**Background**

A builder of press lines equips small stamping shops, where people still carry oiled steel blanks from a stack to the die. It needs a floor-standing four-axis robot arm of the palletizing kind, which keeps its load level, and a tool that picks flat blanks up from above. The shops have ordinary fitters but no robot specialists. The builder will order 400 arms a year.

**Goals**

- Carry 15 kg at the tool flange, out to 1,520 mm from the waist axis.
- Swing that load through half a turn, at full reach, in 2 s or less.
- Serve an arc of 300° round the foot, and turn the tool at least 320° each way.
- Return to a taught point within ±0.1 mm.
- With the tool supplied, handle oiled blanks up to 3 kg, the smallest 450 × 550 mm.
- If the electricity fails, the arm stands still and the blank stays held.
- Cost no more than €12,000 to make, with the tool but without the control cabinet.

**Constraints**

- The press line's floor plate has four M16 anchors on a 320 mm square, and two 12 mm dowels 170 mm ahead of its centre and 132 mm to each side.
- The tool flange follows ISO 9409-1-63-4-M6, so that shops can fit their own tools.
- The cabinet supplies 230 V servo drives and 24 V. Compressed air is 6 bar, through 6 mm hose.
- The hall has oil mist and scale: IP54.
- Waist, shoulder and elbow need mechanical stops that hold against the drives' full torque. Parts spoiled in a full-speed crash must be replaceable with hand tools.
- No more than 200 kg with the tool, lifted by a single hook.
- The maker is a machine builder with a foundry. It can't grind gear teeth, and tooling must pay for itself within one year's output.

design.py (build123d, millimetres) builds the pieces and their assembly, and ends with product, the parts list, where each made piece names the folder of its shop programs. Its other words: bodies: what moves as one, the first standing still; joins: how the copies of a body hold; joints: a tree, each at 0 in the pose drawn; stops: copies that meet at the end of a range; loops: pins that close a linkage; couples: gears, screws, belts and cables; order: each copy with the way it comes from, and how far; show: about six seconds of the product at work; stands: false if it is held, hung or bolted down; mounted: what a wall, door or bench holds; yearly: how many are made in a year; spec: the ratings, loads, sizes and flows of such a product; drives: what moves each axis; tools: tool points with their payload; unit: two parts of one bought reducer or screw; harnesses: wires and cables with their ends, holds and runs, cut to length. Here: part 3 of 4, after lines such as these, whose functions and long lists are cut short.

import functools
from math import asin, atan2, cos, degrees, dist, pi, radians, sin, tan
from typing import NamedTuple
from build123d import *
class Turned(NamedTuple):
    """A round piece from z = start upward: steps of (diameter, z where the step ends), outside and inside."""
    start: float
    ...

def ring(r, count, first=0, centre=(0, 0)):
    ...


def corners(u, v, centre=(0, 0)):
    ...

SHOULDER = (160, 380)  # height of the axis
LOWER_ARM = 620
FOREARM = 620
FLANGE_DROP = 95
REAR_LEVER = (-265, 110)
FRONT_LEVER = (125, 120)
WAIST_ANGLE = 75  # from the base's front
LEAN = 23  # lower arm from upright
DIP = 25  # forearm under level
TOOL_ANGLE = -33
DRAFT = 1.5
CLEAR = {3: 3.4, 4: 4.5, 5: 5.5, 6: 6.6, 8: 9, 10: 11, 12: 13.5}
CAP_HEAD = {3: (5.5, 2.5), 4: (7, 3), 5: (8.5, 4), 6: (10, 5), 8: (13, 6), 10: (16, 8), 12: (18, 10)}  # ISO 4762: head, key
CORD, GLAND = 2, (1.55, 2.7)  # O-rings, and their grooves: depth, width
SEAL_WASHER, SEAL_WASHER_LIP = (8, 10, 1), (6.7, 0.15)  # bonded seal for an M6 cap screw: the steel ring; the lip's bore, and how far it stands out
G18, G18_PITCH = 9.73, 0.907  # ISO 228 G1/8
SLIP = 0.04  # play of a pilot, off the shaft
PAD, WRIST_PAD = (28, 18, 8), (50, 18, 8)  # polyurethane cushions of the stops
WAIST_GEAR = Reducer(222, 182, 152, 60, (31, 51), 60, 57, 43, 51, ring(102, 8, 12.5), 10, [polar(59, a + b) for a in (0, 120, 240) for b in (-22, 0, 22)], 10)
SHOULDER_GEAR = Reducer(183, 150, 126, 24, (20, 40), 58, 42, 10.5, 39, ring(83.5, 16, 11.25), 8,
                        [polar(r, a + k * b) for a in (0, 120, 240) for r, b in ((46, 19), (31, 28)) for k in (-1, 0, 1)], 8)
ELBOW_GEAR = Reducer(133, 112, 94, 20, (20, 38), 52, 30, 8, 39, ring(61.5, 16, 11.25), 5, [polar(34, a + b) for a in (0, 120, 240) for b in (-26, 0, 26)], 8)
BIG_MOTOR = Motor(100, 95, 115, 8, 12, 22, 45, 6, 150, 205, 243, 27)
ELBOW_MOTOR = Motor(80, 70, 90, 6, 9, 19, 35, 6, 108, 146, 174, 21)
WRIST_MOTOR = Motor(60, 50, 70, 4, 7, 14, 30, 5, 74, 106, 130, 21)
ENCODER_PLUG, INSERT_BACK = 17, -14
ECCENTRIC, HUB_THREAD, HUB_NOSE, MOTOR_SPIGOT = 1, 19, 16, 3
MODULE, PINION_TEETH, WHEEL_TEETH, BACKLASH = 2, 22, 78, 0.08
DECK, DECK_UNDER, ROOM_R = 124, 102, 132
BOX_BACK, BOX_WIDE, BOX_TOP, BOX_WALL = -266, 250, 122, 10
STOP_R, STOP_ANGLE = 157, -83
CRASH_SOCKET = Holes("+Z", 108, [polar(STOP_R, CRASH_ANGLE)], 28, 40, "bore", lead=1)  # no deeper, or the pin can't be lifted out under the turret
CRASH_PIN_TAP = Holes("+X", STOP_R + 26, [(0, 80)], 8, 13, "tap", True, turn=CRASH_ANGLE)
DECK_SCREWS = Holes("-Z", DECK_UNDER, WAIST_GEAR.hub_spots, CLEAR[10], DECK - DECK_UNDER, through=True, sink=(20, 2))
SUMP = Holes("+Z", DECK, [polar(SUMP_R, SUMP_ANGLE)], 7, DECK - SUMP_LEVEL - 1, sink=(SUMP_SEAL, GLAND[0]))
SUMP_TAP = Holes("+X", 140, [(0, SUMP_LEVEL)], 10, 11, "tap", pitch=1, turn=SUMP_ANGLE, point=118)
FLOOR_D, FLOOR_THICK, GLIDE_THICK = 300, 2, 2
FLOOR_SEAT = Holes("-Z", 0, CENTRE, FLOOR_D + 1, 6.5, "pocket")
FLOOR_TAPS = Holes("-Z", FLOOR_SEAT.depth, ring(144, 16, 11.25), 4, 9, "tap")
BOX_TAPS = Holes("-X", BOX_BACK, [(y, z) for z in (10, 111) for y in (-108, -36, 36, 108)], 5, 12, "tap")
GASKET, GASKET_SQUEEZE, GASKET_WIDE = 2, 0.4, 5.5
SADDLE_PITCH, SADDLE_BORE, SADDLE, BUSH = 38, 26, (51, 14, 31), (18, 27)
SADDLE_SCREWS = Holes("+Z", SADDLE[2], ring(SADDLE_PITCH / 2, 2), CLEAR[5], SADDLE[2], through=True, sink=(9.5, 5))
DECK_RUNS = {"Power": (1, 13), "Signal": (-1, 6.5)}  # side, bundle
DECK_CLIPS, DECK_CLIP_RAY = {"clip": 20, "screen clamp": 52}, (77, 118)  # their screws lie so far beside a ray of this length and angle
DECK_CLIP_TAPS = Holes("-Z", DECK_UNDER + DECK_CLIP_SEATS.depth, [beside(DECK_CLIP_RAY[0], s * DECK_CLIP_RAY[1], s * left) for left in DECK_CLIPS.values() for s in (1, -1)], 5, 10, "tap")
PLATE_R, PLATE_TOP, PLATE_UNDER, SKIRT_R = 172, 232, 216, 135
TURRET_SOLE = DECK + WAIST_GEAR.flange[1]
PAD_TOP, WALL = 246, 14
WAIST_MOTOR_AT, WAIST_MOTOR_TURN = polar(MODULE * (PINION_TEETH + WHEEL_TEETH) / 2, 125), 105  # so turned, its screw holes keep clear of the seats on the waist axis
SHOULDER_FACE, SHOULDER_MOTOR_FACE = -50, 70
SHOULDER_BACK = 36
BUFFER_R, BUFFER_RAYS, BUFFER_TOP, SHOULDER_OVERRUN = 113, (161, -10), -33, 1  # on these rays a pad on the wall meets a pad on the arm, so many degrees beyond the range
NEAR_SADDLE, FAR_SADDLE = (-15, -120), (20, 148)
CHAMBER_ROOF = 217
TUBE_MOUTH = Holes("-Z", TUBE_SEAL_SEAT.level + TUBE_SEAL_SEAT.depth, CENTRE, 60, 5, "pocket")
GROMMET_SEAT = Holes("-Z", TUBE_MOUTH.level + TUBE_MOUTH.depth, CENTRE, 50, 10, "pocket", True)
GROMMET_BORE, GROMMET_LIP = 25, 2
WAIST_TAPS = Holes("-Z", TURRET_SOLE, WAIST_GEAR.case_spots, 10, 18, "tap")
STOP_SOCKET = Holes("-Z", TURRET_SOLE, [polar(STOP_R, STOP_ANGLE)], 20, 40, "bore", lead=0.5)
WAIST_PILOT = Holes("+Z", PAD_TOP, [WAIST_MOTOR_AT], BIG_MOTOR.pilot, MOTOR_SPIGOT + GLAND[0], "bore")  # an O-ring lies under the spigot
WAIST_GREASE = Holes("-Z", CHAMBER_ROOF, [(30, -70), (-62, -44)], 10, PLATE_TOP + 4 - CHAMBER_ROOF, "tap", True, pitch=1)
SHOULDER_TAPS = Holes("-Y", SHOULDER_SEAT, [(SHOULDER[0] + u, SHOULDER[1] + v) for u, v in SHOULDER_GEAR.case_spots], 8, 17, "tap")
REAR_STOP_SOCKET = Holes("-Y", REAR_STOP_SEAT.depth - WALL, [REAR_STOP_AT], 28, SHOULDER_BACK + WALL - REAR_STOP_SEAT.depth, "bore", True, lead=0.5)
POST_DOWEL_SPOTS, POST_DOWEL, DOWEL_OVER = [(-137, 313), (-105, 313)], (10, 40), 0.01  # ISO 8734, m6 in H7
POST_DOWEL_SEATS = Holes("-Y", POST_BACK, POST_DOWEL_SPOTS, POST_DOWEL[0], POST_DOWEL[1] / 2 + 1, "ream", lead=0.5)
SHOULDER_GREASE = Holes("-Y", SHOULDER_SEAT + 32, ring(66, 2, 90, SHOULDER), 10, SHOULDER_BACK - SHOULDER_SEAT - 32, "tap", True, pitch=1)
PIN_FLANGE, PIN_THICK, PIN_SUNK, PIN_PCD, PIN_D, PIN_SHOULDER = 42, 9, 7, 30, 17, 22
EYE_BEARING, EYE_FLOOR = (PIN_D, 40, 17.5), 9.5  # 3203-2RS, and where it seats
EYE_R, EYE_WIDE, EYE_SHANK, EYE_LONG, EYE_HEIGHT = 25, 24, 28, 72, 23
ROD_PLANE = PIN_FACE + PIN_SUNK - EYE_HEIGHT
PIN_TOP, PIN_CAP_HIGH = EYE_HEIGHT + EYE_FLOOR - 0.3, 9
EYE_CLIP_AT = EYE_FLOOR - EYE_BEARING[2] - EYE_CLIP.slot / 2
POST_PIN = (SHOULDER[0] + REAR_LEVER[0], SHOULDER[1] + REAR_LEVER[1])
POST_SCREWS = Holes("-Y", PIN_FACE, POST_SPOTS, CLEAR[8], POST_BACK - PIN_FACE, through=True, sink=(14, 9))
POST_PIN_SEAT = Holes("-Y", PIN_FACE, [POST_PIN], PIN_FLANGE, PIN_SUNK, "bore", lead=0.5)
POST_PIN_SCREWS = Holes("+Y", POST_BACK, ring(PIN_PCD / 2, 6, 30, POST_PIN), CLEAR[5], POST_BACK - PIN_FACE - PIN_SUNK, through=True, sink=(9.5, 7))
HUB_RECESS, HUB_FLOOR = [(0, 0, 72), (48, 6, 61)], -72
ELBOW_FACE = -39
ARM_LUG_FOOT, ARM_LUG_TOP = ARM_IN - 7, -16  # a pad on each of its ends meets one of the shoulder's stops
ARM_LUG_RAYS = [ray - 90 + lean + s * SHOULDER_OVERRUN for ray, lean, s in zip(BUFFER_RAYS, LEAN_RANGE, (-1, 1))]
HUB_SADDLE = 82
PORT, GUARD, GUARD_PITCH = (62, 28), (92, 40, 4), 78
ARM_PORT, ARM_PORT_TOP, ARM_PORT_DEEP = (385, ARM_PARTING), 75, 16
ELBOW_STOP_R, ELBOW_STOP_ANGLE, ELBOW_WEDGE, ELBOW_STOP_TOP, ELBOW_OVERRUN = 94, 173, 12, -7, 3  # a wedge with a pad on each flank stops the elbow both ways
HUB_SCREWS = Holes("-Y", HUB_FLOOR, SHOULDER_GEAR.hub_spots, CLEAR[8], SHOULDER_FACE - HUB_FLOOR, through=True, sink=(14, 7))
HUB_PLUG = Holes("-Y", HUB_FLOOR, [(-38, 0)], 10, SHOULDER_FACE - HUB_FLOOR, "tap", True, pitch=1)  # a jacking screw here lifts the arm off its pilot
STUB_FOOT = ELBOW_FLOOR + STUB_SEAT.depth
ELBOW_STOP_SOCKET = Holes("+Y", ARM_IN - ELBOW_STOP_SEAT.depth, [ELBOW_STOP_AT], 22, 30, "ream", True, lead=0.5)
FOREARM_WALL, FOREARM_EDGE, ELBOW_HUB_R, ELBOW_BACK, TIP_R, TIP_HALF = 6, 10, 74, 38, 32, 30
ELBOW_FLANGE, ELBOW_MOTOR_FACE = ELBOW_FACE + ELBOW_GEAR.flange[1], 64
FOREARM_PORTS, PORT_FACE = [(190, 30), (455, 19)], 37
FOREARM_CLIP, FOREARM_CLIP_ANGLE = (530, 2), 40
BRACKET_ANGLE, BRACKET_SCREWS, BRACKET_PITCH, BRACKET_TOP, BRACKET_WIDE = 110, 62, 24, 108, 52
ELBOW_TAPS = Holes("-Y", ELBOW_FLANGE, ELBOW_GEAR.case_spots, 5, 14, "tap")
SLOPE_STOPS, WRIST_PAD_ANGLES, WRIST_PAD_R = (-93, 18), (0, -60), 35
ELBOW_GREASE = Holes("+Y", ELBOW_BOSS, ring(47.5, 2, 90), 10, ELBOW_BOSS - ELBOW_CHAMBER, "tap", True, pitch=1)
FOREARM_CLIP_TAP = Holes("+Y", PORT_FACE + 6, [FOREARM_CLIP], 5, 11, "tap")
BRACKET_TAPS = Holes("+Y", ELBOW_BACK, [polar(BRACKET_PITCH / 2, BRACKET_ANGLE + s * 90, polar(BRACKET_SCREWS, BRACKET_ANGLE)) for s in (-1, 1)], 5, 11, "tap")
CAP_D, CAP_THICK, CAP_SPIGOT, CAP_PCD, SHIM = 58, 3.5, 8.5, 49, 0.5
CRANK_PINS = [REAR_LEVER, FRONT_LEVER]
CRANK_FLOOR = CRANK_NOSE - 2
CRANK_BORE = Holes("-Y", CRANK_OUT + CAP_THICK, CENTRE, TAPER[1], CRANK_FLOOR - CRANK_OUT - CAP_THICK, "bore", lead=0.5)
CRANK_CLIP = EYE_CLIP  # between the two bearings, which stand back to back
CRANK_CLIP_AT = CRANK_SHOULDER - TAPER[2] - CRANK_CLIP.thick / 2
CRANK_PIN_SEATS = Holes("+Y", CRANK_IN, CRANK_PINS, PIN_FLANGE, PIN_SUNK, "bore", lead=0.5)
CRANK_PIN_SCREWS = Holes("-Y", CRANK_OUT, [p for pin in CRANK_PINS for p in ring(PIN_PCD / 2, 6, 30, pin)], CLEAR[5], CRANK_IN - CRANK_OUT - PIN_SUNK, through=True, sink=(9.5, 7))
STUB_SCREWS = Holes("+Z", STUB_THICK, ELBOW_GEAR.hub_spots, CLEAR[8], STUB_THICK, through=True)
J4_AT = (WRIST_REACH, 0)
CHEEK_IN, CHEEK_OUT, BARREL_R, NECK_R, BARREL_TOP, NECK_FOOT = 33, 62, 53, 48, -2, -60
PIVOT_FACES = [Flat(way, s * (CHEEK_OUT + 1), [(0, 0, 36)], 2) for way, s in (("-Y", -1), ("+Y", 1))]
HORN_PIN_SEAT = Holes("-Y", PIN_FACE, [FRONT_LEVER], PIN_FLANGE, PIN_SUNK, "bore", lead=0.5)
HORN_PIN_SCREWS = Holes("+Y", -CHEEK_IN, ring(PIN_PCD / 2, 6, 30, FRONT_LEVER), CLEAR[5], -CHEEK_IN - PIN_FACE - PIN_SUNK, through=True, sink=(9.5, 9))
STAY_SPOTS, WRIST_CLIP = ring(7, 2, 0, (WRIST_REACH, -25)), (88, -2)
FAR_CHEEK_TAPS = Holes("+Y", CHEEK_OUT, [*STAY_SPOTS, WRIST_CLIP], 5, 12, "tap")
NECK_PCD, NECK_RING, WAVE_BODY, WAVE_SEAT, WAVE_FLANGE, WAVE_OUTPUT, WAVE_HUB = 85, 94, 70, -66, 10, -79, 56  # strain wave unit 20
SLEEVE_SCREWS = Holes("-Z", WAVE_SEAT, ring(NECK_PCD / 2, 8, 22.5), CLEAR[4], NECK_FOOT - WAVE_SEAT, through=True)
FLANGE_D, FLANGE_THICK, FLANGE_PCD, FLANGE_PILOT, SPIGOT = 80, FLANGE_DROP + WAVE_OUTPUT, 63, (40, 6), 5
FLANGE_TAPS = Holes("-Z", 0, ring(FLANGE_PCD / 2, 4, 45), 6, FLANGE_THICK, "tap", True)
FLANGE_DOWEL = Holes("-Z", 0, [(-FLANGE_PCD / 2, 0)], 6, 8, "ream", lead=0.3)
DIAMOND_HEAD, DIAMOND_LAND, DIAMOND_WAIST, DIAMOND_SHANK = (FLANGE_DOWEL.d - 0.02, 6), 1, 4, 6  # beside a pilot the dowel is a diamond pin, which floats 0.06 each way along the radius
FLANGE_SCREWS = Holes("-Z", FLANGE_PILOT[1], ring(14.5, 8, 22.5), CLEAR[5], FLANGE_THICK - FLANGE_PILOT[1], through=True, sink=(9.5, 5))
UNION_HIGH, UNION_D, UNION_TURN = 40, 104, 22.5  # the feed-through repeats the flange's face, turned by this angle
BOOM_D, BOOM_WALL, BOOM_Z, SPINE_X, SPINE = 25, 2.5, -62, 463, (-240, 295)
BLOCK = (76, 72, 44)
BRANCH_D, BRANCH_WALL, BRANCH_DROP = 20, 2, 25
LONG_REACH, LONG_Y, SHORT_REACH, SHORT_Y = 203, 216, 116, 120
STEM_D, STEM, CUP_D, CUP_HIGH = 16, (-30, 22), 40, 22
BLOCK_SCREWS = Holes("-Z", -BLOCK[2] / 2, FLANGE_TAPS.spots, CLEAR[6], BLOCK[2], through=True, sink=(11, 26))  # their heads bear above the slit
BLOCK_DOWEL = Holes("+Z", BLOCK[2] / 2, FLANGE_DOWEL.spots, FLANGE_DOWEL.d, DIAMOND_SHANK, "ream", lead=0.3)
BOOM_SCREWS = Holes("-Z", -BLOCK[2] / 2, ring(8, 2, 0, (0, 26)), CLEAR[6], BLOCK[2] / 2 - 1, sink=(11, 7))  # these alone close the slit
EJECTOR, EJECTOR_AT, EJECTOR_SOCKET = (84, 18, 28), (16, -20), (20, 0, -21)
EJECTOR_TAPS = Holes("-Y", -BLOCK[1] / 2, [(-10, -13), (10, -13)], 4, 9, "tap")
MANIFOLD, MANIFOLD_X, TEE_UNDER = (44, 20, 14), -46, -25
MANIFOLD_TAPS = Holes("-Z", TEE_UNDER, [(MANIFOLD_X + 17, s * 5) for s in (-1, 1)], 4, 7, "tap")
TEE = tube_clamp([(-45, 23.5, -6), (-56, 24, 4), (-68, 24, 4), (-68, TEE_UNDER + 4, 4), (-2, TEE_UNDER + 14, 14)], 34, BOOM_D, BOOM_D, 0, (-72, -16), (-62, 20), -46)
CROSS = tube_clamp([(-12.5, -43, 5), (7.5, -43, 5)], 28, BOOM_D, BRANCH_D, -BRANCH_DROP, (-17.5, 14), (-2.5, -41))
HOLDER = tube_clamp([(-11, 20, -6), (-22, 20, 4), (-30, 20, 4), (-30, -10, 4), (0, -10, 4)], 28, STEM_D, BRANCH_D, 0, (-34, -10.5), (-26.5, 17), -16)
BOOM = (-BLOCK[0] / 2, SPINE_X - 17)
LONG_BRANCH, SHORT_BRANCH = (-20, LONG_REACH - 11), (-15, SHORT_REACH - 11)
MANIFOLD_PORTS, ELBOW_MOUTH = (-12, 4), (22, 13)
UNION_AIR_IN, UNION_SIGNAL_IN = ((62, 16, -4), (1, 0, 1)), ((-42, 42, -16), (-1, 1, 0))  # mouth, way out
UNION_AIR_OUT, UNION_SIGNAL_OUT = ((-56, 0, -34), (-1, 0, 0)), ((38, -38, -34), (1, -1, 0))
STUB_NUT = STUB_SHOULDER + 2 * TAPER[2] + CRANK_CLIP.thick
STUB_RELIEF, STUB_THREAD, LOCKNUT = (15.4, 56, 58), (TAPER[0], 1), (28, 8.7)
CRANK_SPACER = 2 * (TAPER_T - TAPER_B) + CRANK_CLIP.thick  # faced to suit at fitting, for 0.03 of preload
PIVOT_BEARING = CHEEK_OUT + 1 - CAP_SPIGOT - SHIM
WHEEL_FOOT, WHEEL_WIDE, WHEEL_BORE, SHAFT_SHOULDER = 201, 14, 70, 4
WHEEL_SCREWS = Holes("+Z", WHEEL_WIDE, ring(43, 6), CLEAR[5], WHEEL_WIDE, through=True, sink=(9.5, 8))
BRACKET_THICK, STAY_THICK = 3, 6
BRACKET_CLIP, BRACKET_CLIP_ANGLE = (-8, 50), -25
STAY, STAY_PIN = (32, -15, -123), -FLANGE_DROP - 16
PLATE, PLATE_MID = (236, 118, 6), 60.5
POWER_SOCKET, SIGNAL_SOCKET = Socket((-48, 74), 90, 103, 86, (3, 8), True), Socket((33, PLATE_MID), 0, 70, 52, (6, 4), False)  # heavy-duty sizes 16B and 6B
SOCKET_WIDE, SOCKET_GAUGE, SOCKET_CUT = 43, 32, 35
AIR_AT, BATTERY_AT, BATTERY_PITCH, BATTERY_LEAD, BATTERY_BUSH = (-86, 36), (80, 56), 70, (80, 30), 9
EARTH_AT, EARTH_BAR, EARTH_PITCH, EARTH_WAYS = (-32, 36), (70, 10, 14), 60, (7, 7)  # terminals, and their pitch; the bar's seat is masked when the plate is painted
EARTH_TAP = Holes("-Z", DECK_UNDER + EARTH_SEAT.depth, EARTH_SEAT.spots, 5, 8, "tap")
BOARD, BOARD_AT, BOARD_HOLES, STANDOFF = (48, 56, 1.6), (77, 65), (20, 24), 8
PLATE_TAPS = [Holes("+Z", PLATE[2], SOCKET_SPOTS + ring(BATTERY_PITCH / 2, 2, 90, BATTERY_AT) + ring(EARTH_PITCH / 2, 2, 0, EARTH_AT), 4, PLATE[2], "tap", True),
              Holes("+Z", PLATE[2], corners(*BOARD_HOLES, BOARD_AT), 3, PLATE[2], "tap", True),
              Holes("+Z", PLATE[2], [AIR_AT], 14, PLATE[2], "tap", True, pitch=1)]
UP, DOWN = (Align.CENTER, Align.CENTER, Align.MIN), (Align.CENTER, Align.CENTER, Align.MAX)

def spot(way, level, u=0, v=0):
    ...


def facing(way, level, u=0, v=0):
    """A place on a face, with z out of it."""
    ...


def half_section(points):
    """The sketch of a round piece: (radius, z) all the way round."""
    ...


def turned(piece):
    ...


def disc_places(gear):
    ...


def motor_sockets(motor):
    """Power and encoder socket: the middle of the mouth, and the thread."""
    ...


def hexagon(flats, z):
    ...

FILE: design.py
def make_cap_screw(d, length):
    head, key = CAP_HEAD[d]
    with BuildPart() as screw:
        revolve(half_section([(0, -length), (d * 0.4, -length), (d / 2, d * 0.1 - length), (d / 2, 0), (head / 2, 0), (head / 2, d * 0.9), (head / 2 - d * 0.1, d), (0, d)]), Axis.Z)
        extrude(hexagon(key, d), -0.55 * d, mode=Mode.SUBTRACT)
    return screw.part


def make_countersunk_screw(d, length):
    with BuildPart() as screw:
        revolve(half_section([(0, -length), (d / 2, -length), (d / 2, -0.62 * d), (1.12 * d, 0), (0, 0)]), Axis.Z)
        extrude(hexagon(d * 2 / 3, 0), -0.44 * d, mode=Mode.SUBTRACT)
    return screw.part


def make_set_screw(d, length):
    with BuildPart() as screw:
        revolve(turned(Turned(-length, [(d, 0)], lead=d / 10)), Axis.Z)
        extrude(hexagon(d / 2, 0), -d / 2, mode=Mode.SUBTRACT)
    return screw.part


def make_nut(d, flats, high):
    with BuildPart() as nut:
        extrude(hexagon(flats, 0), high)
        revolve(half_section([(d / 2, 0), (flats * 0.48, 0), (flats * 0.6, flats * 0.07), (flats * 0.6, high - flats * 0.07), (flats * 0.48, high), (d / 2, high)]), Axis.Z, mode=Mode.INTERSECT)
    return nut.part


def make_crank_locknut():
    d, high = LOCKNUT
    with BuildPart() as nut:
        revolve(turned(Turned(0, [(d - 4, 0.8), (d, 6), (d - 4, high)], [(STUB_THREAD[0], high)], 0.3)), Axis.Z)
        with PolarLocations(d / 2, 4):
            Box(3.6, 4, high, align=UP, mode=Mode.SUBTRACT)
    return nut.part


def make_dowel(d, length):
    with BuildPart() as dowel:
        revolve(turned(Turned(0, [(d, length)], lead=d / 10)), Axis.Z)
    return dowel.part


def make_diamond_pin():
    """A round shank to press in, and a head that bears only on two lands, at +y and -y."""
    d, high = DIAMOND_HEAD
    land = (DIAMOND_LAND / 2, (d * d - DIAMOND_LAND ** 2) ** 0.5 / 2)
    with BuildPart() as pin:
        with Locations((0, 0, DIAMOND_SHANK)):
            Cylinder(d / 2, high, align=UP)
        chamfer(pin.edges().sort_by(Axis.Z)[-1], d / 10)
        with BuildSketch(Plane.XY.offset(DIAMOND_SHANK)), PolarLocations(0, 2):
            Polygon((DIAMOND_WAIST / 2, 0), (land[0], -land[1]), (d, -d), (d, d), land, align=None)
        extrude(amount=high, mode=Mode.SUBTRACT)
        Cylinder((FLANGE_DOWEL.d + DOWEL_OVER) / 2, DIAMOND_SHANK, align=UP)
        chamfer(pin.edges().sort_by(Axis.Z)[0], d / 10)
    return pin.part


def make_stop_pad(size):
    with BuildPart() as pad:
        Box(*size, align=UP)
    return pad.part


def make_grommet():
    r, high, lip, bore = GROMMET_SEAT.d / 2 + 0.3, GROMMET_SEAT.depth, GROMMET_LIP, GROMMET_BORE / 2
    with BuildPart() as grommet:
        revolve(half_section([(bore, -lip), (r + 1, -lip), (r + lip, 0), (r, 0), (r, high), (r + lip, high), (r + lip, high + lip), (r - 5, high + lip), (bore, high / 2)]), Axis.Z)
    return grommet.part


def make_earth_bar():
    (long, wide, high), (ways, pitch) = EARTH_BAR, EARTH_WAYS
    with BuildPart() as bar:
        Box(long, wide, 4, align=UP)
        Box(ways * pitch + 2, wide, high, align=UP)
        with GridLocations(EARTH_PITCH, 1, 2, 1):
            Hole(CLEAR[4] / 2)
        with Locations((0, 0, high)), GridLocations(pitch, 1, ways, 1):
            Hole(2, 10)
    return bar.part


def make_earth_stud():
    with BuildPart() as stud:
        extrude(hexagon(10, 0), 4)
        with Locations((0, 0, -6)):
            Cylinder(2.5, 20, align=UP)
    return stud.part


def make_grease_plug():
    with BuildPart() as plug:
        Cylinder(5, 8, align=DOWN)
        extrude(hexagon(5, 0), -4, mode=Mode.SUBTRACT)
    return plug.part


def make_p_clip(d):
    """The screw is at the origin, the bundle runs along x."""
    with BuildPart() as clip:
        with BuildSketch(Plane.YZ):
            with Locations((d / 2 + 8, d / 2 + 2)):
                Circle(d / 2 + 1.9)
            with Locations((-6, 0)):
                Rectangle(d / 2 + 14, 2, align=(Align.MIN, Align.MIN))
            with Locations((d / 2 + 8, d / 2 + 2.1)):
                Circle(d / 2, mode=Mode.SUBTRACT)
        extrude(amount=6, both=True)
        Hole(CLEAR[5] / 2)
    return clip.part


def make_socket_housing(socket):
    long = socket.pitch - 10
    with BuildPart() as housing:
        Box(SOCKET_WIDE, socket.pitch + 10, 4, align=UP)
        with BuildSketch():
            RectangleRounded(SOCKET_WIDE, long, 5)
        extrude(amount=29)
        Box(SOCKET_CUT - 1, socket.cut - 2, 29, align=UP, mode=Mode.SUBTRACT)
        with Locations((0, 0, 14)):
            Box(20, socket.cut + 3, 3, mode=Mode.SUBTRACT)
        with GridLocations(SOCKET_GAUGE, socket.pitch, 2, 2):
            Hole(CLEAR[4] / 2)
        with Locations(facing("+Y", long / 2, 0, 18), facing("-Y", -long / 2, 0, 18)):  # pegs for the hood's lever
            Cylinder(3, 5, align=UP)
    return housing.part


def make_socket_insert(socket):
    with BuildPart() as insert:
        with Locations((0, 0, INSERT_BACK)):
            Box(SOCKET_CUT - 1, socket.cut - 2, 24 - INSERT_BACK, align=UP)
        with Locations((0, 0, 14)):  # fixing ears
            Box(20, socket.cut + 3, 3)
        with Locations((0, 0, 24)):
            if socket.male:  # pins in a shroud: the live cable from the cabinet has the touch-proof half
                Box(SOCKET_CUT - 5, socket.cut - 6, 9, align=DOWN, mode=Mode.SUBTRACT)
            with GridLocations(27 / socket.contacts[0], 7.5, *socket.contacts):
                Cylinder(1.25, 9, align=DOWN, mode=Mode.ADD if socket.male else Mode.SUBTRACT)
    return insert.part


def make_battery_box():
    with BuildPart() as box:
        Box(30, 60, 32, align=UP)
        fillet(box.edges().filter_by(Axis.Y).group_by(Axis.Z)[-1], 6)
        Box(16, BATTERY_PITCH + 9, 4, align=UP)
        with GridLocations(1, BATTERY_PITCH, 1, 2):
            Hole(CLEAR[4] / 2)
        with Locations((0, BATTERY_LEAD[1] - BATTERY_AT[1])):  # the leads' sealing bush
            Cylinder(BATTERY_BUSH / 2, PLATE[2] + 1, align=DOWN)
    return box.part


def make_standoff():
    with BuildPart() as standoff:
        extrude(hexagon(5.5, 0), STANDOFF)
        Cylinder(1.5, 6, align=DOWN)
        with Locations((0, 0, STANDOFF)):
            Hole(1.5, 6)
    return standoff.part


def make_air_bulkhead():
    with BuildPart() as union:
        extrude(hexagon(17, 0), 5)
        revolve(turned(Turned(-18, [(14, 0), (12, 16)])), Axis.Z)
        Hole(2.5)
    return union.part


def spout(at, out, d, length):
    """A push-in port or socket whose mouth is at this point."""
    return Solid.make_cylinder(d / 2, length, Plane(at, z_dir=-Vector(out)))


def make_union_rotor():
    with BuildPart() as rotor:
        revolve(turned(Turned(-UNION_HIGH, [(92, -28.1), (FLANGE_D - 2, -3.9), (FLANGE_D + 2, 0), (FLANGE_PILOT[0] - SLIP, SPIGOT)], [(FLANGE_PILOT[0], FLANGE_PILOT[1] - UNION_HIGH), (0, SPIGOT)])), Axis.Z)
        add([spout(*UNION_AIR_OUT, 11, 14), spout(*UNION_SIGNAL_OUT, 8, 12)])
        with Locations(*[Rot(0, 0, UNION_TURN) * facing("-Z", -UNION_HIGH, *p) for p in FLANGE_TAPS.spots]):
            CounterBoreHole(CLEAR[6] / 2, 5.3, 22)
        with Locations(Rot(0, 0, UNION_TURN) * Pos(*FLANGE_DOWEL.spots[0]), facing("-Z", -UNION_HIGH, *BLOCK_DOWEL.spots[0])):
            Hole(FLANGE_DOWEL.d / 2, 7)
        with Locations(*[(*p, -UNION_HIGH) for p in BLOCK_SCREWS.spots]):
            Cylinder(3, 15, align=UP, mode=Mode.SUBTRACT)
    return rotor.part


def make_union_ring():
    with BuildPart() as stator:
        with BuildSketch(Plane.XY.offset(-28)):
            RegularPolygon(UNION_D / 2 - 2, 8, major_radius=False, rotation=22.5)
        extrude(amount=24)
        with Locations((0, 2 - UNION_D / 2, -14)):  # brush holder
            Box(28, 10, 18)
        add([spout((0, CHEEK_OUT + STAY_THICK + 1, STAY_PIN + FLANGE_DROP), (0, 1, 0), 8, 23), spout(*UNION_AIR_IN, 13, 24), spout(*UNION_SIGNAL_IN, 8, 14)])
        Hole(FLANGE_D / 2 - 0.95)
    return stator.part


def make_ejector():
    long, thick, high = EJECTOR
    with BuildPart() as ejector:
        Box(*EJECTOR)
        fillet(ejector.edges().filter_by(Axis.X), 3)
        add([spout((s * (long / 2 + 10), 0, 5), (s, 0, 0), 13, 11) for s in (-1, 1)])
        add(spout((-long / 2 - 14, 0, -8), (-1, 0, 0), 10, 15))  # silencer
        with Locations((-12, 0, -high / 2)), GridLocations(16.5, 1, 3, 1):  # suction valve, blow-off valve and vacuum switch
            Box(15, 14, 14, align=DOWN)
        add(spout(EJECTOR_SOCKET, (1, 0, 0), 8, 9))
        with Locations(*[facing("-Y", 0, x - EJECTOR_AT[0], z - EJECTOR_AT[1]) for x, z in EJECTOR_TAPS.spots]):
            Hole(CLEAR[4] / 2)
    return ejector.part


def make_manifold():
    long, wide, high = MANIFOLD
    with BuildPart() as manifold:
        Box(*MANIFOLD)
        add([spout((x, s * (wide / 2 + 6), 0), (0, s, 0), 12, 7) for x in MANIFOLD_PORTS for s in (-1, 1)] + [spout((-long / 2 - 6, 0, 0), (-1, 0, 0), 12, 7)])
        with Locations(*[(x - MANIFOLD_X, y) for x, y in MANIFOLD_TAPS.spots]):
            Hole(CLEAR[4] / 2)
    return manifold.part


def make_air_elbow():
    reach, high = ELBOW_MOUTH
    with BuildPart() as elbow:
        extrude(hexagon(13, 0), 5)
        revolve(turned(Turned(-7, [(G18, 0), (12, high + 4)])), Axis.Z)
        add(spout((reach, 0, high), (1, 0, 0), 13, reach + 7))
        with Locations((0, 0, high)):
            Cylinder(2.5, 30, align=DOWN, mode=Mode.SUBTRACT)
        add(spout((reach, 0, high), (1, 0, 0), 6, reach + 3), mode=Mode.SUBTRACT)
    return elbow.part


def make_tube_plug(d, wall):
    r = d / 2 - wall
    with BuildPart() as plug:
        revolve(turned(Turned(-10, [(2 * r - 2, 0), (d, 3)], [(2 * r - 5, 0), (0, 3)])), Axis.Z)
        for z in (-9, -6, -3):  # barbs as they lie in the tube, 0.5 larger when free
            revolve(half_section([(r - 1.2, z), (r + 0.05, z + 1.4), (r + 0.05, z + 2.2), (r - 1.2, z + 2.2)]), Axis.Z)
    return plug.part


def make_cup_fitting():
    with BuildPart() as fitting:
        extrude(hexagon(14, 0), -5)
        revolve(turned(Turned(-12, [(10, 0), (G18, 7.5)])), Axis.Z)
        Hole(2)
    return fitting.part


def make_suction_cup():
    r = CUP_D / 2
    with BuildPart() as cup:
        revolve(half_section([(5, -5), (12, -5), (17, -9), (17, -11), (13, -14), (r, 1 - CUP_HIGH), (r, -CUP_HIGH), (r - 2, -CUP_HIGH), (10, -14), (14, -10), (5, -12)]), Axis.Z)
    return cup.part


BASE = Rot(0, 0, -WAIST_ANGLE)
TURRET = Pos(0, 0, 0)
ARM = Pos(spot("Y", 0, *SHOULDER)) * Rot(0, LEAN - 90, 0)
CRANK = Pos((ARM * Pos(LOWER_ARM, 0, 0)).position)
FORE = CRANK * Rot(0, DIP, 0)
WRIST = Pos((FORE * Pos(FOREARM, 0, 0)).position)
BARREL = WRIST * Pos(*J4_AT)
UNION = BARREL * Pos(0, 0, -FLANGE_DROP)
TOOL = UNION * Rot(0, 0, TOOL_ANGLE)
FLANGE_ANGLE = TOOL_ANGLE + UNION_TURN
FLANGE = UNION * Rot(0, 0, FLANGE_ANGLE)
REAR_ROD = Pos(spot("Y", ROD_PLANE, *REAR_LEVER)) * ARM
FRONT_ROD = Pos(spot("Y", ROD_PLANE, *FRONT_LEVER)) * WRIST * Rot(0, DIP + 180, 0)
PANEL = BASE * Plane((BOX_BACK, 0, 0), x_dir=(0, -1, 0), z_dir=(-1, 0, 0)).location
BRACKET = FORE * Pos(0, ELBOW_BACK, 0) * Rot(0, 90 - BRACKET_ANGLE, 0)
TEE_AT = TOOL * Pos(SPINE_X, 0, BOOM_Z)
EJECTOR_PLACE = TOOL * Pos(EJECTOR_AT[0], -(BLOCK[1] + EJECTOR[1]) / 2, BOOM_Z + EJECTOR_AT[1])
MANIFOLD_PLACE = TEE_AT * Pos(MANIFOLD_X, 0, TEE_UNDER - MANIFOLD[2] / 2)
BASE_EARTH = BASE * facing("-Z", EARTH_TAP.level, *EARTH_TAP.spots[0])
FLIP = Rot(180, 0, 0)
MOTORS = {  # kind, place, and the ways its power and encoder plugs point
    "waist": (BIG_MOTOR, Pos(*WAIST_MOTOR_AT, PAD_TOP) * Rot(0, 0, WAIST_MOTOR_TURN), (0, -10)),
    "shoulder": (BIG_MOTOR, facing("+Y", SHOULDER_MOTOR_FACE, *SHOULDER) * Rot(0, 0, 90), (0, 0)),
    "elbow": (ELBOW_MOTOR, FORE * facing("+Y", ELBOW_MOTOR_FACE), (-140, -140)),
    "wrist": (WRIST_MOTOR, BARREL * Rot(0, 0, 90), (28, 15))}

PLACES, BODIES, JOINS, SCREWS = {}, {"base": []}, [], set()


def point(frame, *xyz):
    return [round(v, 3) for v in (frame * Pos(*xyz)).position]


def heading(frame, *xyz):
    return [round(v, 6) for v in ((frame * Pos(*xyz)).position - frame.position).normalized()]


def copies(piece, body, *places):
    """Places copies of a piece on a body, and gives their names."""
    known = PLACES.setdefault(piece, [])
    names = [f"{piece}-{len(known) + k + 1}" for k in range(len(places))]
    known += places
    BODIES.setdefault(body, []).extend(names)
    return names


def put(names, frame, travel, way=(0, 0, 1)):
    return {"put": names, "from": heading(frame, *way), "travel": travel}


def fit(piece, body, place, travel=40, way=(0, 0, 1), join=None):
    """One step of the assembly; join: the copy that holds the piece, and how."""
    names = copies(piece, body, place)
    if join:
        JOINS.append([names[0], *join])
    return put(names, place, travel, way)


def last(piece):
    return f"{piece}-{len(PLACES[piece])}"


def group(name, frame, travel, way, *steps):
    return [{"group": name, "steps": [{"put": steps[0]["put"]}, *steps[1:]]}, put(["@" + name], frame, travel, way)]

def seats(frame, holes, lift=0):
    """Where the heads bear; lift: the thickness of what lies on the face."""
    return [frame * Rot(0, 0, holes.turn) * facing(holes.way, holes.level, *p) * Pos(0, 0, lift - holes.sink[1] * (holes.kind == "drill")) for p in holes.spots]


def screws(d, length, body, places):
    SCREWS.add((d, length))
    return put(copies(f"Screw M{d}x{length}", body, *places), places[0], length + d + 2)


def bearing(name, place, outer_body, inner_body, travel, way=(0, 0, 1)):
    return put(copies(name + " outer ring", outer_body, place) + copies(name + " inner ring", inner_body, place), place, travel, way)


def reducer(name, gear, place, case_body, carrier_body, output):
    """The unit as it is sold, with its two O-rings; place and output: where its case and its carrier lie."""
    names = copies(f"{name} reducer case", case_body, place) + copies(f"{name} reducer carrier", carrier_body, output)
    names += copies(f"{name} main bearing", case_body, *(place * Pos(0, 0, z) for z in (9, gear.length - 11)))
    names += copies(f"{name} cycloid disc", carrier_body, *(output * p for p in disc_places(gear)))
    names += copies(f"{name} reducer crank", carrier_body, *(output * Pos(*p) for p in ring(gear.crank_r, 3, 60)))
    return [put(names, place, 80),
            fit(f"{name} case O-ring", case_body, place * Pos(0, 0, gear.flange[1] + 3 + GLAND[1] / 2), 30),
            fit(f"{name} face O-ring", carrier_body, place * Pos(0, 0, GLAND[0] / 2), 10, (0, 0, -1))]


def servo(name, axis, body, phase=0):
    """A motor with its key; phase turns the rotor."""
    place = MOTORS[axis][1]
    names = [n for part in ("housing", "stator", "brake", "encoder") for n in copies(f"{name} motor {part}", body, place)]
    names += copies(f"{name} motor rotor", axis + " rotor", place * Rot(0, 0, phase))
    return [put(names, place, 80), fit(f"{name} motor key", axis + " rotor", place * Rot(0, 0, phase), 10, (1, 0, 0))]


def seal_washer(body, place):
    return put(copies("Seal washer ring", body, place) + copies("Seal washer lip", body, place), place, 10)


def geared_servo(name, axis, body, hub, sealed=False):
    """A motor with the reducer's input on its shaft, and its four screws. sealed: a lip seal runs on the hub, so a washer shuts the way through it."""
    motor, place, _ = MOTORS[axis]
    nose = place * Pos(0, 0, -motor.shaft_length - HUB_NOSE) * FLIP
    return [*group(axis + " motor", place, 90, (0, 0, 1), *servo(name, axis, body),
                   fit(hub, axis + " rotor", place, 60, (0, 0, -1)),
                   *([seal_washer(axis + " rotor", nose)] if sealed else []),
                   screws(motor.key, 30, axis + " rotor", [nose * Pos(0, 0, SEAL_WASHER[2] if sealed else 0)])),
            motor_screws(axis, body)]


def motor_screws(axis, body):
    motor, place, _ = MOTORS[axis]
    return screws(motor.screw, {8: 25, 6: 20, 4: 16}[motor.screw], body, [place * Pos(*p, motor.flange) for p in ring(motor.pcd / 2, 4, 45)])


def plug_places(axis):
    motor, place, turns = MOTORS[axis]
    return [place * socket * Rot(0, 0, turn) for (socket, _), turn in zip(motor_sockets(motor), turns)]


def rod_pin(body, frame, seat, at, bolts):
    place = frame * facing(seat.way, seat.level, *at) * Pos(0, 0, -PIN_SUNK)
    length = bolts.depth - bolts.sink[1] + 8
    return [fit("Rod pin", body, place, 15), screws(5, length, body, seats(frame, bolts._replace(spots=ring(PIN_PCD / 2, 6, 30, at))))]


def eye_places(rod):
    """The eye on the post or horn, and the eye on the crank; z is toward the cap."""
    return [rod * Rot(90, 0, 0), rod * Pos(LOWER_ARM, 0, 0) * Rot(0, 0, 180) * Rot(90, 0, 0)]


def levelling_rod(body, rod, host):
    steps = [fit("Levelling rod", body, rod * Rot(0, 90, 0))]
    for eye, pin_body, hand in zip(eye_places(rod), (host, "crank"), ("Rod", "Left hand")):
        steps += [fit(hand + " nut", body, eye * facing("+X", EYE_LONG), 50, (0, 0, -1)),
                  fit(hand + " eye", body, eye, 40, (-1, 0, 0)),
                  bearing("Eye bearing", eye * Pos(0, 0, EYE_FLOOR - EYE_BEARING[2]), body, pin_body, 30, (0, 0, -1)),
                  fit("Eye circlip", body, eye * Pos(0, 0, EYE_CLIP_AT), 10, (0, 0, -1), (last(hand + " eye"), "snap"))]
    return group(body, rod, 40, (0, -1, 0), *steps)


def pin_cap(body, eye):
    return [fit("Pin cap", body, eye * Pos(0, 0, EYE_FLOOR), 12), fit("Countersunk screw M6x20", body, eye * Pos(0, 0, EYE_FLOOR + PIN_CAP_HIGH), 24)]


def pivot_cap(body, place):
    return [fit("Pivot cap", body, place, 20), put(copies("Countersunk screw M3x10", body, *(place * Pos(*p, CAP_THICK) for p in ring(CAP_PCD / 2, 4))), place, 14)]


def stop_pad(name, body, on, axis, ray, side, r, y, drawn_from=None):
    """A pad whose face lies on a ray from the axis, glued to a flank on that side; a cast flank has draft from where it is drawn."""
    flank = axis * Rot(0, -ray, 0) * Pos(r, 0, side * PAD[2])
    if drawn_from is not None:
        flank *= Pos(0, drawn_from, 0) * Rot(side * (DRAFT if y > drawn_from else -DRAFT), 0, 0) * Pos(0, -drawn_from, 0)
    return fit(name, body, flank * Pos(0, y, 0) * Rot(90 + 90 * side, 0, 0), 10, join=(on, "glue"))


def port_guard(name, body, place):
    return [fit(name, body, place, 15), screws(4, 12, body, [place * Pos(*p, GUARD[2]) for p in ring(GUARD_PITCH / 2, 2)])]


def saddle(body, place):
    bush = fit("Cable bush", body, place * facing("+Y", -SADDLE[1] / 2, 0, SADDLE_BORE / 2), 40, (0, -1, 0))
    return [bush, fit("Cable saddle", body, place, 40, join=(last("Cable bush"), "clamp")), screws(5, 35, body, seats(place, SADDLE_SCREWS))]


def grease_plugs(body, places):
    return [fit("Grease plug", body, place, 12) for place in places]


def waist_steps():
    deck, motor = Pos(0, 0, DECK), MOTORS["waist"][1]
    mesh = degrees(atan2(WAIST_MOTOR_AT[1], WAIST_MOTOR_AT[0]))  # a tooth of the wheel points at a gap of the pinion
    wheel, phase = Pos(0, 0, WHEEL_FOOT) * Rot(0, 0, mesh), mesh - WAIST_MOTOR_TURN + 180 / PINION_TEETH
    pinion = motor * Rot(0, 0, phase) * Pos(0, 0, WHEEL_FOOT - 1 - PAD_TOP)
    stop = Pos(*STOP_SOCKET.spots[0], TURRET_SOLE)
    return [
        {"put": copies("Base", "base", BASE)},
        *group("cable tube", TURRET, 80, (0, 0, 1), fit("Cable tube", "base", TURRET), fit("Tube liner", "base", TURRET, 125, (0, 0, -1), ("Cable tube-1", "press"))),
        fit("Sump O-ring", "base", BASE * Pos(*SUMP.spots[0], DECK - GLAND[0] / 2), 60),
        *grease_plugs("base", seats(BASE, SUMP_TAP, -1.5)),
        fit("Crash pin", "base", seats(BASE, CRASH_SOCKET)[0], 60),
        fit("Set screw M8x12", "base", seats(BASE, CRASH_PIN_TAP._replace(level=STOP_R + CRASH_SOCKET.d / 2), 12)[0], 16),
        *group("turret", TURRET, 140, (0, 0, 1),
               fit("Turret", "turret", TURRET),
               fit("Tube seal", "turret", Pos(0, 0, TUBE_MOUTH.level) * FLIP, 70, join=("Turret-1", "press")),
               *group("waist reducer", TURRET, 80, (0, 0, -1),
                      *reducer("Waist", WAIST_GEAR, deck, "turret", "base", BASE * deck),
                      bearing("Sleeve bearing", deck * Pos(0, 0, WAIST_GEAR.length - 10), "base", "waist sleeve", 30),
                      fit("Waist input sleeve", "waist sleeve", deck * Rot(0, 0, mesh), 40),
                      fit("Centre wheel", "waist sleeve", wheel, 40),
                      screws(5, 12, "waist sleeve", seats(wheel, WHEEL_SCREWS)),
                      bearing("Sleeve bearing", Pos(0, 0, CHAMBER_ROOF), "turret", "waist sleeve", 20)),
               screws(10, 35, "turret", seats(TURRET, WAIST_TAPS, 20)),
               *group("waist stop", stop, 45, (0, 0, -1), fit("Stop pin", "turret", stop, join=("Turret-1", "press")), fit("Stop sleeve", "turret", stop, 65))),
        screws(10, 35, "base", seats(BASE, DECK_SCREWS)),
        fit("Motor O-ring", "turret", motor * Pos(0, 0, GLAND[0] / 2 - WAIST_PILOT.depth), 15),
        *group("waist motor", motor, 260, (0, 0, 1), *servo("Main", "waist", "turret", phase),
               fit("Waist pinion", "waist rotor", pinion, 50, (0, 0, -1)),
               fit("Pinion washer", "waist rotor", pinion * FLIP, 10),
               screws(6, 20, "waist rotor", [pinion * FLIP * Pos(0, 0, 3)])),
        motor_screws("waist", "turret"),
        *grease_plugs("turret", [Pos(*p, PLATE_TOP + 1) for p in WAIST_GREASE.spots])]


def shoulder_steps():
    place = facing("+Y", SHOULDER_FACE, *SHOULDER)
    shoulder, elbow = Pos(ARM.position), ARM * Pos(LOWER_ARM, 0, 0)
    return [
        *group("post", TURRET, 40, (0, -1, 0), fit("Rod post", "turret", TURRET), *rod_pin("turret", TURRET, POST_PIN_SEAT, POST_PIN, POST_PIN_SCREWS)),
        *[fit("Post dowel", "turret", p, 60, join=("Turret-1", "press")) for p in seats(TURRET, POST_DOWEL_SEATS, -POST_DOWEL[1] / 2)],
        screws(8, 40, "turret", seats(TURRET, POST_SCREWS)),
        fit("Rear stop", "turret", seats(TURRET, REAR_STOP_SOCKET)[0] * Rot(0, 0, BUFFER_RAYS[0]), 60, join=("Turret-1", "press")),
        stop_pad("Rear pad", "turret", "Rear stop-1", shoulder, BUFFER_RAYS[0], 1, BUFFER_R, BUFFER_TOP + PAD[1] / 2),
        stop_pad("Front pad", "turret", "Turret-1", shoulder, BUFFER_RAYS[1], -1, BUFFER_R, BUFFER_TOP + PAD[1] / 2, 0),
        *grease_plugs("turret", [facing("+Y", SHOULDER_BACK, *p) for p in SHOULDER_GREASE.spots]),
        fit("Shoulder seal", "turret", facing("-Y", SHOULDER_MOTOR_FACE - 13, *SHOULDER), 30, (0, 0, -1), ("Turret-1", "press")),
        *group("shoulder reducer", place, 60, (0, 0, -1), *reducer("Shoulder", SHOULDER_GEAR, place, "turret", "lower arm", ARM * facing("+Y", SHOULDER_FACE))),
        screws(8, 35, "turret", seats(TURRET, SHOULDER_TAPS, 20)),
        *geared_servo("Main", "shoulder", "turret", "Shoulder input gear", sealed=True),
        *group("lower arm", ARM, 60, (0, -1, 0),
               fit("Lower arm", "lower arm", ARM),
               *[stop_pad("Arm pad", "lower arm", "Lower arm-1", ARM, ray, side, BUFFER_R, ARM_LUG_TOP - PAD[1] / 2, ARM_LUG_FOOT) for ray, side in zip(ARM_LUG_RAYS, (-1, 1))],
               fit("Elbow stop", "lower arm", seats(ARM, ELBOW_STOP_SOCKET)[0] * Rot(0, 0, -ELBOW_STOP_ANGLE), 40, join=("Lower arm-1", "press")),
               *[stop_pad("Arm pad", "lower arm", "Elbow stop-1", elbow, ELBOW_STOP_ANGLE - side * ELBOW_WEDGE, side, ELBOW_STOP_R, ELBOW_STOP_TOP - PAD[1] / 2) for side in (-1, 1)]),
        screws(8, 30, "lower arm", seats(ARM, HUB_SCREWS)),
        *grease_plugs("lower arm", seats(ARM, HUB_PLUG))]


def elbow_steps():
    place, stub = FORE * facing("+Y", ELBOW_FACE), ARM * facing("-Y", STUB_FOOT, LOWER_ARM)
    return [
        *group("forearm", FORE, 60, (0, 1, 0),
               fit("Forearm", "forearm", FORE),
               fit("Elbow seal", "forearm", FORE * facing("-Y", ELBOW_MOTOR_FACE - 11), 30, (0, 0, -1), ("Forearm-1", "press")),
               *group("elbow reducer", place, 70, (0, 0, -1), *reducer("Elbow", ELBOW_GEAR, place, "forearm", "lower arm", ARM * facing("+Y", ELBOW_FACE, LOWER_ARM))),
               screws(5, 30, "forearm", seats(FORE, ELBOW_TAPS, 18)),
               *grease_plugs("forearm", seats(FORE, ELBOW_GREASE)),
               fit("Elbow bracket", "forearm", BRACKET, 40, (0, 1, 0)),
               screws(5, 12, "forearm", seats(FORE, BRACKET_TAPS, BRACKET_THICK)),
               *geared_servo("Elbow", "elbow", "forearm", "Elbow input gear", sealed=True),
               *[step for port in FOREARM_PORTS for step in port_guard("Port guard", "forearm", FORE * facing("+Y", PORT_FACE, *port))]),
        fit("Crank shaft", "lower arm", stub, 60),
        screws(8, 45, "lower arm", seats(stub, STUB_SCREWS))]


def wrist_steps():
    output = BARREL * Rot(0, 0, FLANGE_ANGLE)
    pads = [WRIST * Rot(0, -angle, 0) * Rot(turn, 0, 0) * Pos(WRIST_PAD_R + PAD[1] / 2, 0, -PAD[2]) * Rot(0, 0, 90) for angle, turn in zip(WRIST_PAD_ANGLES, (0, 180))]
    steps = [
        *group("wrist", FORE, 90, (1, 0, 0),
               fit("Wrist housing", "wrist", WRIST),
               *[fit("Wrist pad", "wrist", pad, 30, join=("Wrist housing-1", "glue")) for pad in pads],
               *rod_pin("wrist", WRIST, HORN_PIN_SEAT, FRONT_LEVER, HORN_PIN_SCREWS),
               fit("Motor sleeve", "wrist", BARREL, 70, (0, 0, -1)),
               fit("Wrist case O-ring", "wrist", BARREL * Pos(0, 0, WAVE_SEAT + GLAND[0] / 2), 15, (0, 0, -1)),
               put(copies("Circular spline", "wrist", BARREL) + copies("Cross roller ring", "wrist", BARREL) + copies("Flexspline", "tool", output), BARREL, 40, (0, 0, -1)),
               screws(4, 25, "wrist", seats(BARREL, SLEEVE_SCREWS, WAVE_FLANGE)),
               fit("Wrist motor O-ring", "wrist", BARREL * Pos(0, 0, -GLAND[0] / 2), 15),
               *geared_servo("Wrist", "wrist", "wrist", "Wave generator"),
               *group("flange", FLANGE, 20, (0, 0, -1),
                      fit("Tool flange", "tool", FLANGE),
                      fit("Flange dowel", "tool", seats(FLANGE, FLANGE_DOWEL, -DIAMOND_SHANK)[0], 15, join=("Tool flange-1", "press"))),
               screws(5, 16, "tool", seats(FLANGE, FLANGE_SCREWS))),
        fit("Wrist shaft", "forearm", WRIST * facing("+Y", 0), 130, (0, 0, -1), ("Forearm-1", "press"))]
    for face in PIVOT_FACES:  # both bearings are pressed on before a cap is fitted, so that the anvil bears on the shaft's other end
        side = WRIST * facing(face.way, 0)
        steps += [fit("Pivot seal", "wrist", side * Pos(0, 0, CHEEK_IN + 0.2), 35, join=("Wrist housing-1", "press")),
                  bearing("Taper roller", side * Pos(0, 0, PIVOT_BEARING) * FLIP, "wrist", "forearm", 30, (0, 0, -1))]
        JOINS.append([last("Taper roller inner ring"), "Wrist shaft-1", "press"])
    for face in PIVOT_FACES:
        steps += [fit("Pivot shim", "wrist", WRIST * facing(face.way, 0) * Pos(0, 0, PIVOT_BEARING), 15), *pivot_cap("wrist", WRIST * facing(face.way, face.level))]
    return steps


def linkage_steps():
    clip, stub = CRANK * facing("-Y", CRANK_CLIP_AT), ARM * facing("-Y", STUB_FOOT, LOWER_ARM)
    return [
        *levelling_rod("rear rod", REAR_ROD, "turret"),
        *pin_cap("turret", eye_places(REAR_ROD)[0]),
        *levelling_rod("front rod", FRONT_ROD, "wrist"),
        *pin_cap("wrist", eye_places(FRONT_ROD)[0]),
        *group("crank", CRANK, 70, (0, -1, 0),
               fit("Crank", "crank", CRANK),
               fit("Pivot seal", "crank", CRANK * facing("-Y", CRANK_FLOOR), 55, join=("Crank-1", "press")),
               bearing("Taper roller", clip * FLIP * Pos(0, 0, CRANK_CLIP.thick / 2), "crank", "lower arm", 50, (0, 0, -1)),
               fit("Crank circlip", "crank", clip, 35, join=("Crank-1", "snap")),
               *[step for pin in CRANK_PINS for step in rod_pin("crank", CRANK, CRANK_PIN_SEATS, pin, CRANK_PIN_SCREWS)]),
        fit("Bearing spacer", "lower arm", clip * Pos(0, 0, -CRANK_SPACER / 2), 40),
        bearing("Taper roller", clip * Pos(0, 0, CRANK_CLIP.thick / 2), "crank", "lower arm", 35),
        fit("Crank locknut", "lower arm", stub * Pos(0, 0, STUB_NUT), 20),
        *pivot_cap("crank", CRANK * facing("-Y", CRANK_BORE.level)),
        *[step for rod in (REAR_ROD, FRONT_ROD) for step in pin_cap("crank", eye_places(rod)[1])]]


def branches():
    """Name, place on the spine and reach of the tool's four branches."""
    return [(name, TEE_AT * Pos(0, s * y, 0), turn, reach) for name, y, turn, reach in (("Long branch", LONG_Y, 0, LONG_REACH), ("Short branch", SHORT_Y, 180, SHORT_REACH)) for s in (-1, 1)]


def clamp_screws(kind, place):
    return [screws(5, 20, "tool", seats(place, kind.lug_screw)), screws(5, 30 if kind is TEE else 25, "tool", seats(place, kind.ear_screw))]


def tool_steps():
    block, stay = TOOL * Pos(0, 0, BOOM_Z), WRIST * facing("-Y", CHEEK_OUT + STAY_THICK)
    steps = [
        put(copies("Feed-through rotor", "tool", TOOL) + copies("Feed-through ring", "wrist", UNION), TOOL, 30, (0, 0, -1)),
        screws(6, 30, "tool", seats(FLANGE, FLANGE_TAPS, UNION_HIGH - 22)),
        fit("Torque stay", "wrist", stay, 20, (0, 0, -1)),
        screws(5, 16, "wrist", seats(WRIST, FAR_CHEEK_TAPS, STAY_THICK)[:2]),
        *group("boom", block, 30, (0, 0, -1),
               fit("Tool block", "tool", block),
               fit("Flange dowel", "tool", seats(block, BLOCK_DOWEL, -DIAMOND_SHANK)[0], 15, join=("Tool block-1", "press")),
               fit("Boom", "tool", block, 90, (1, 0, 0), ("Tool block-1", "clamp")),
               screws(6, 30, "tool", seats(block, BOOM_SCREWS))),
        screws(6, 30, "tool", seats(block, BLOCK_SCREWS)),
        fit("Ejector", "tool", EJECTOR_PLACE, 30, (0, -1, 0)),
        screws(4, 25, "tool", seats(block, EJECTOR_TAPS, EJECTOR[1])),
        fit("Tee clamp", "tool", TEE_AT, 70, (1, 0, 0), ("Boom-1", "clamp")),
        fit("Spine", "tool", TEE_AT * Rot(0, 0, 90), 280, (1, 0, 0), ("Tee clamp-1", "clamp")),
        *clamp_screws(TEE, TEE_AT),
        fit("Tube plug", "tool", block * facing("-X", BOOM[0]), 15, join=("Boom-1", "press")),
        fit("Manifold", "tool", MANIFOLD_PLACE, 20, (0, 0, -1)),
        screws(4, 20, "tool", seats(TEE_AT, MANIFOLD_TAPS, MANIFOLD[2]))]
    for name, cross, turn, reach in branches()[::-1]:
        branch = cross * Pos(0, 0, -BRANCH_DROP) * Rot(0, 0, turn)
        stem = branch * Pos(reach, 0, 0)
        holder = stem * Rot(-90, 0, 0)
        steps += [fit("Cross clamp", "tool", cross, 200, (0, (TEE_AT.inverse() * cross).position.Y, 0), ("Spine-1", "clamp")),
                  fit(name, "tool", branch, 50, (1, 0, 0), (last("Cross clamp"), "clamp")),
                  *clamp_screws(CROSS, cross),
                  fit("Branch plug", "tool", branch * facing("-X", (SHORT_BRANCH if turn else LONG_BRANCH)[0]), 15, join=(last(name), "press")),
                  fit("Cup holder", "tool", holder, 45, (1, 0, 0), (last(name), "clamp")),
                  fit("Cup stem", "tool", stem, 55, join=(last("Cup holder"), "clamp")),
                  *clamp_screws(HOLDER, holder),
                  fit("Air elbow", "tool", stem * Pos(0, 0, STEM[1]) * Rot(0, 0, 180), 12),
                  put(copies("Cup fitting", "tool", stem * Pos(0, 0, STEM[0])) + copies("Suction cup", "tool", stem * Pos(0, 0, STEM[0])), stem, 12, (0, 0, -1))]
    return steps + [fit("Tube plug", "tool", TEE_AT * facing(way, y), 15, join=("Spine-1", "press")) for way, y in zip(("-Y", "+Y"), SPINE)]


def panel_steps():
    face, back = PANEL * Pos(0, 0, PLATE[2]), PANEL * Pos(*BOARD_AT, -STANDOFF) * Rot(0, 180, 0)
    plate_screws = seats(PANEL, PLATE_TAPS[0], 4)
    return [
        *[fit(name, "base", BASE_EARTH * Pos(0, 0, z), 110) for name, z in (("Earth stud", 0), ("Earth washer", 4), ("Earth nut", 4.6))],  # the wire's lug lies under the washer
        fit("Plate gasket", "base", PANEL * Pos(0, 0, GASKET_SQUEEZE / 2 - GASKET), 20),
        *group("connector plate", PANEL, 45, (0, 0, 1),
               fit("Connector plate", "base", PANEL),
               *[put([copies(f"{name} socket {part}", "base", face * Pos(*socket.at) * Rot(0, 0, socket.turn))[0] for part in ("housing", "insert")], face, 25)
                 for name, socket in (("Power", POWER_SOCKET), ("Signal", SIGNAL_SOCKET))],
               fit("Battery box", "base", face * Pos(*BATTERY_AT), 15),
               screws(4, 10, "base", plate_screws[:-2]),
               fit("Air bulkhead", "base", face * Pos(*AIR_AT), 25),
               fit("Earth bar", "base", PANEL * Pos(*EARTH_AT) * FLIP, 15),
               screws(4, 10, "base", [PANEL * Pos(*p, -4) * FLIP for p in PLATE_TAPS[0].spots[-2:]]),
               put(copies("Standoff", "base", *(PANEL * Pos(*p) * FLIP for p in PLATE_TAPS[1].spots)), back, 10),
               fit("Battery board", "base", back, 15),
               screws(3, 6, "base", [back * Pos(*p, BOARD[2]) for p in corners(*BOARD_HOLES)])),
        screws(5, 16, "base", [face * Pos(*p) for p in BOX_TAPS.spots]),
        fit("Floor gasket", "base", BASE * Pos(0, 0, FLOOR_SEAT.depth - GASKET_SQUEEZE / 2), 20, (0, 0, -1)),
        *group("floor", BASE, 20, (0, 0, -1),
               fit("Floor cover", "base", BASE * Pos(0, 0, FLOOR_SEAT.depth - FLOOR_THICK)),
               fit("Glide disc", "base", BASE * Pos(0, 0, FLOOR_SEAT.depth), 10, join=("Floor cover-1", "glue"))),
        screws(4, 10, "base", seats(BASE, FLOOR_TAPS, FLOOR_THICK))]


CONDUIT = ARM * Pos(*ARM_PORT, ARM_PORT_TOP)
SADDLES = {  # body and place
    "near": ("turret", Pos(*NEAR_SADDLE, PAD_TOP)),
    "far": ("turret", Pos(*FAR_SADDLE, PAD_TOP)),
    "hub": ("lower arm", ARM * facing("-Y", HUB_FLOOR, HUB_SADDLE, 6) * Rot(0, 0, -90)),
    "port": ("lower arm", CONDUIT * facing("+Y", -SADDLE_BORE / 2, 0, SADDLE[1] / 2))}
CLIPS = {  # body, place and bundle
    "Elbow clip": ("forearm", BRACKET * Pos(*BRACKET_CLIP, BRACKET_TOP - BRACKET_THICK) * Rot(0, 0, BRACKET_CLIP_ANGLE) * FLIP, 18),
    "Forearm clip": ("forearm", FORE * facing("+Y", FOREARM_CLIP_TAP.level, *FOREARM_CLIP) * Rot(0, 0, FOREARM_CLIP_ANGLE), 14),
    "Wrist clip": ("wrist", WRIST * facing("+Y", CHEEK_OUT, *WRIST_CLIP) * Rot(0, 0, 90), 13),
    **{f"{run} {name}": ("base", BASE * Rot(0, 0, side * DECK_CLIP_RAY[1]) * facing("-Z", DECK_CLIP_TAPS.level, DECK_CLIP_RAY[0], side * left) * Rot(0, 0, -90), d)
       for run, (side, d) in DECK_RUNS.items() for name, left in DECK_CLIPS.items()}}


def dressing_steps():
    """The arm's harness is drawn in with its plugs on; the split grommet, the bushes, saddles and clips then close round it."""
    steps = []
    for axis, body in zip(MOTORS, ("turret", "turret", "forearm", "wrist")):
        power, encoder = plug_places(axis)
        steps += [fit("Power plug" if body == "turret" else "Small power plug", body, power, 10), fit("Encoder plug", body, encoder, 10)]
    steps += [fit("Waist grommet", "turret", Pos(0, 0, GROMMET_SEAT.level), 20, join=("Turret-1", "snap")), *port_guard("Conduit plate", "lower arm", CONDUIT)]
    steps += [step for each in SADDLES.values() for step in saddle(*each)]
    for name, (body, place, _) in CLIPS.items():
        if name == "Elbow clip":
            steps += [screws(5, 12, body, [place * Pos(0, 0, -BRACKET_THICK) * FLIP]), fit(name, body, place, 10), fit("Clip nut", body, place * Pos(0, 0, 2), 10)]
        else:
            steps += [fit(name, body, place, 20), screws(5, 10, body, [place * Pos(0, 0, 2)])]
    return steps


ORDER = [*waist_steps(), *shoulder_steps(), *elbow_steps(), *wrist_steps(), *linkage_steps(), *tool_steps(), *dressing_steps(), *panel_steps()]

# Supply, all from the control cabinet through the two sockets of the connector plate:
#   motor phases 230 V, one servo drive each: waist and shoulder 10 A, elbow 5.5 A, flange 2.8 A; power socket, four screened servo cables
#   brakes 24 V, 0.8, 0.8, 0.5 and 0.3 A, each from its drive's brake output; power socket, two cores of each servo cable
#   encoders 5 V 0.15 A and serial data, each at its drive's encoder input; signal socket, battery board, four screened cables
#   ejector: suction valve, blow-off valve and vacuum switch 24 V, 0.05 A each, at two outputs and an input of the controller; signal socket, battery board, screened tool cable, slip rings
#   earth from the power socket's leading PE contact to the earth bar on the plate, and from there to each motor and to the base
#   screens: those of the servo cables go on as the power braid, which is clamped to the base and ends on the earth bar beside the power socket, whose hood takes
#   them back to the drives; those of the encoder and tool cables go on as the signal braid, which is clamped to the base and ends at the signal socket
# The encoders' back-up, 3.6 V 0.15 mA, comes from the cell through a fuse on the board. The cabinet holds the other fuses, the motors' overload
# protection and the restart lock. The stop button is on the pendant, and cuts drives and brakes in the cabinet.
# The ejector sucks without current, so that a stop drops no blank. To lay one down, RELEASE shuts the drive air and BLOW_OFF fills the cups behind the non-return valve for 0.1 s.
TOOL_NETS = ["24V", "RELEASE", "24V_RETURN", "VACUUM", "BLOW_OFF"]
ARM_PINS = [net for k in "1234" for net in ("5V" + k, "0V", "DATA_P" + k, "DATA_N" + k, "BAT" + k, "0V")] + TOOL_NETS + ["SCREEN"]
SOCKET_PINS = [net for k in range(4) for net in ARM_PINS[6 * k:6 * k + 4]] + TOOL_NETS + ["SCREEN"]
ENCODER_COLOURS, TOOL_COLOURS = ["red", "black", "blue", "violet", "brown", "white"], ["brown", "white", "blue", "black", "grey"]
POWER_SCREEN, SIGNAL_SCREEN = 25, len(ARM_PINS)
MOTOR_CABLES = [(1.5, 9, "black", 10, 0.8), (1.5, 9, "black", 10, 0.8), (0.75, 7.5, "black", 5.5, 0.5), (0.5, 5.2, "red", 2.8, 0.3)]  # mm2, diameter, colour; amps of phase and brake
BRAKE_CORE = 0.25
HOSE = 6


def end(on, by, frame, at, out, **more):
    return {"on": on, "by": by, "at": point(frame, *at), "out": heading(frame, *out), **more}


def hold(frame, at, along=(1, 0, 0), **holder):
    return {**holder, "at": point(frame, *at), "along": heading(frame, *along)}


def via(frame, *points):
    return [point(frame, *p) for p in points]


def sleeved(*stations):
    return {"via": list(stations), "cover": "white sleeve"}


def braided(*stations):
    return {"via": list(stations), "cover": "tinned copper braid"}  # a screening braid inside a polyester one against chafe


def guarded(*stations):
    return {"via": list(stations), "cover": "white conduit 20"}


def hose(start, finish):
    return {"kind": "blue PU hose", "d": HOSE, "from": start, "to": finish}


def tool_cable(start, finish, first):
    return {"kind": "5x0.14 grey screened PTFE robot cable", "from": start, "to": finish,  # its screen ends on the plug's shell
            "cores": [[net, str(first + k), str(k + 1), colour, 0.15] for k, (net, colour) in enumerate(zip(TOOL_NETS, TOOL_COLOURS))]}
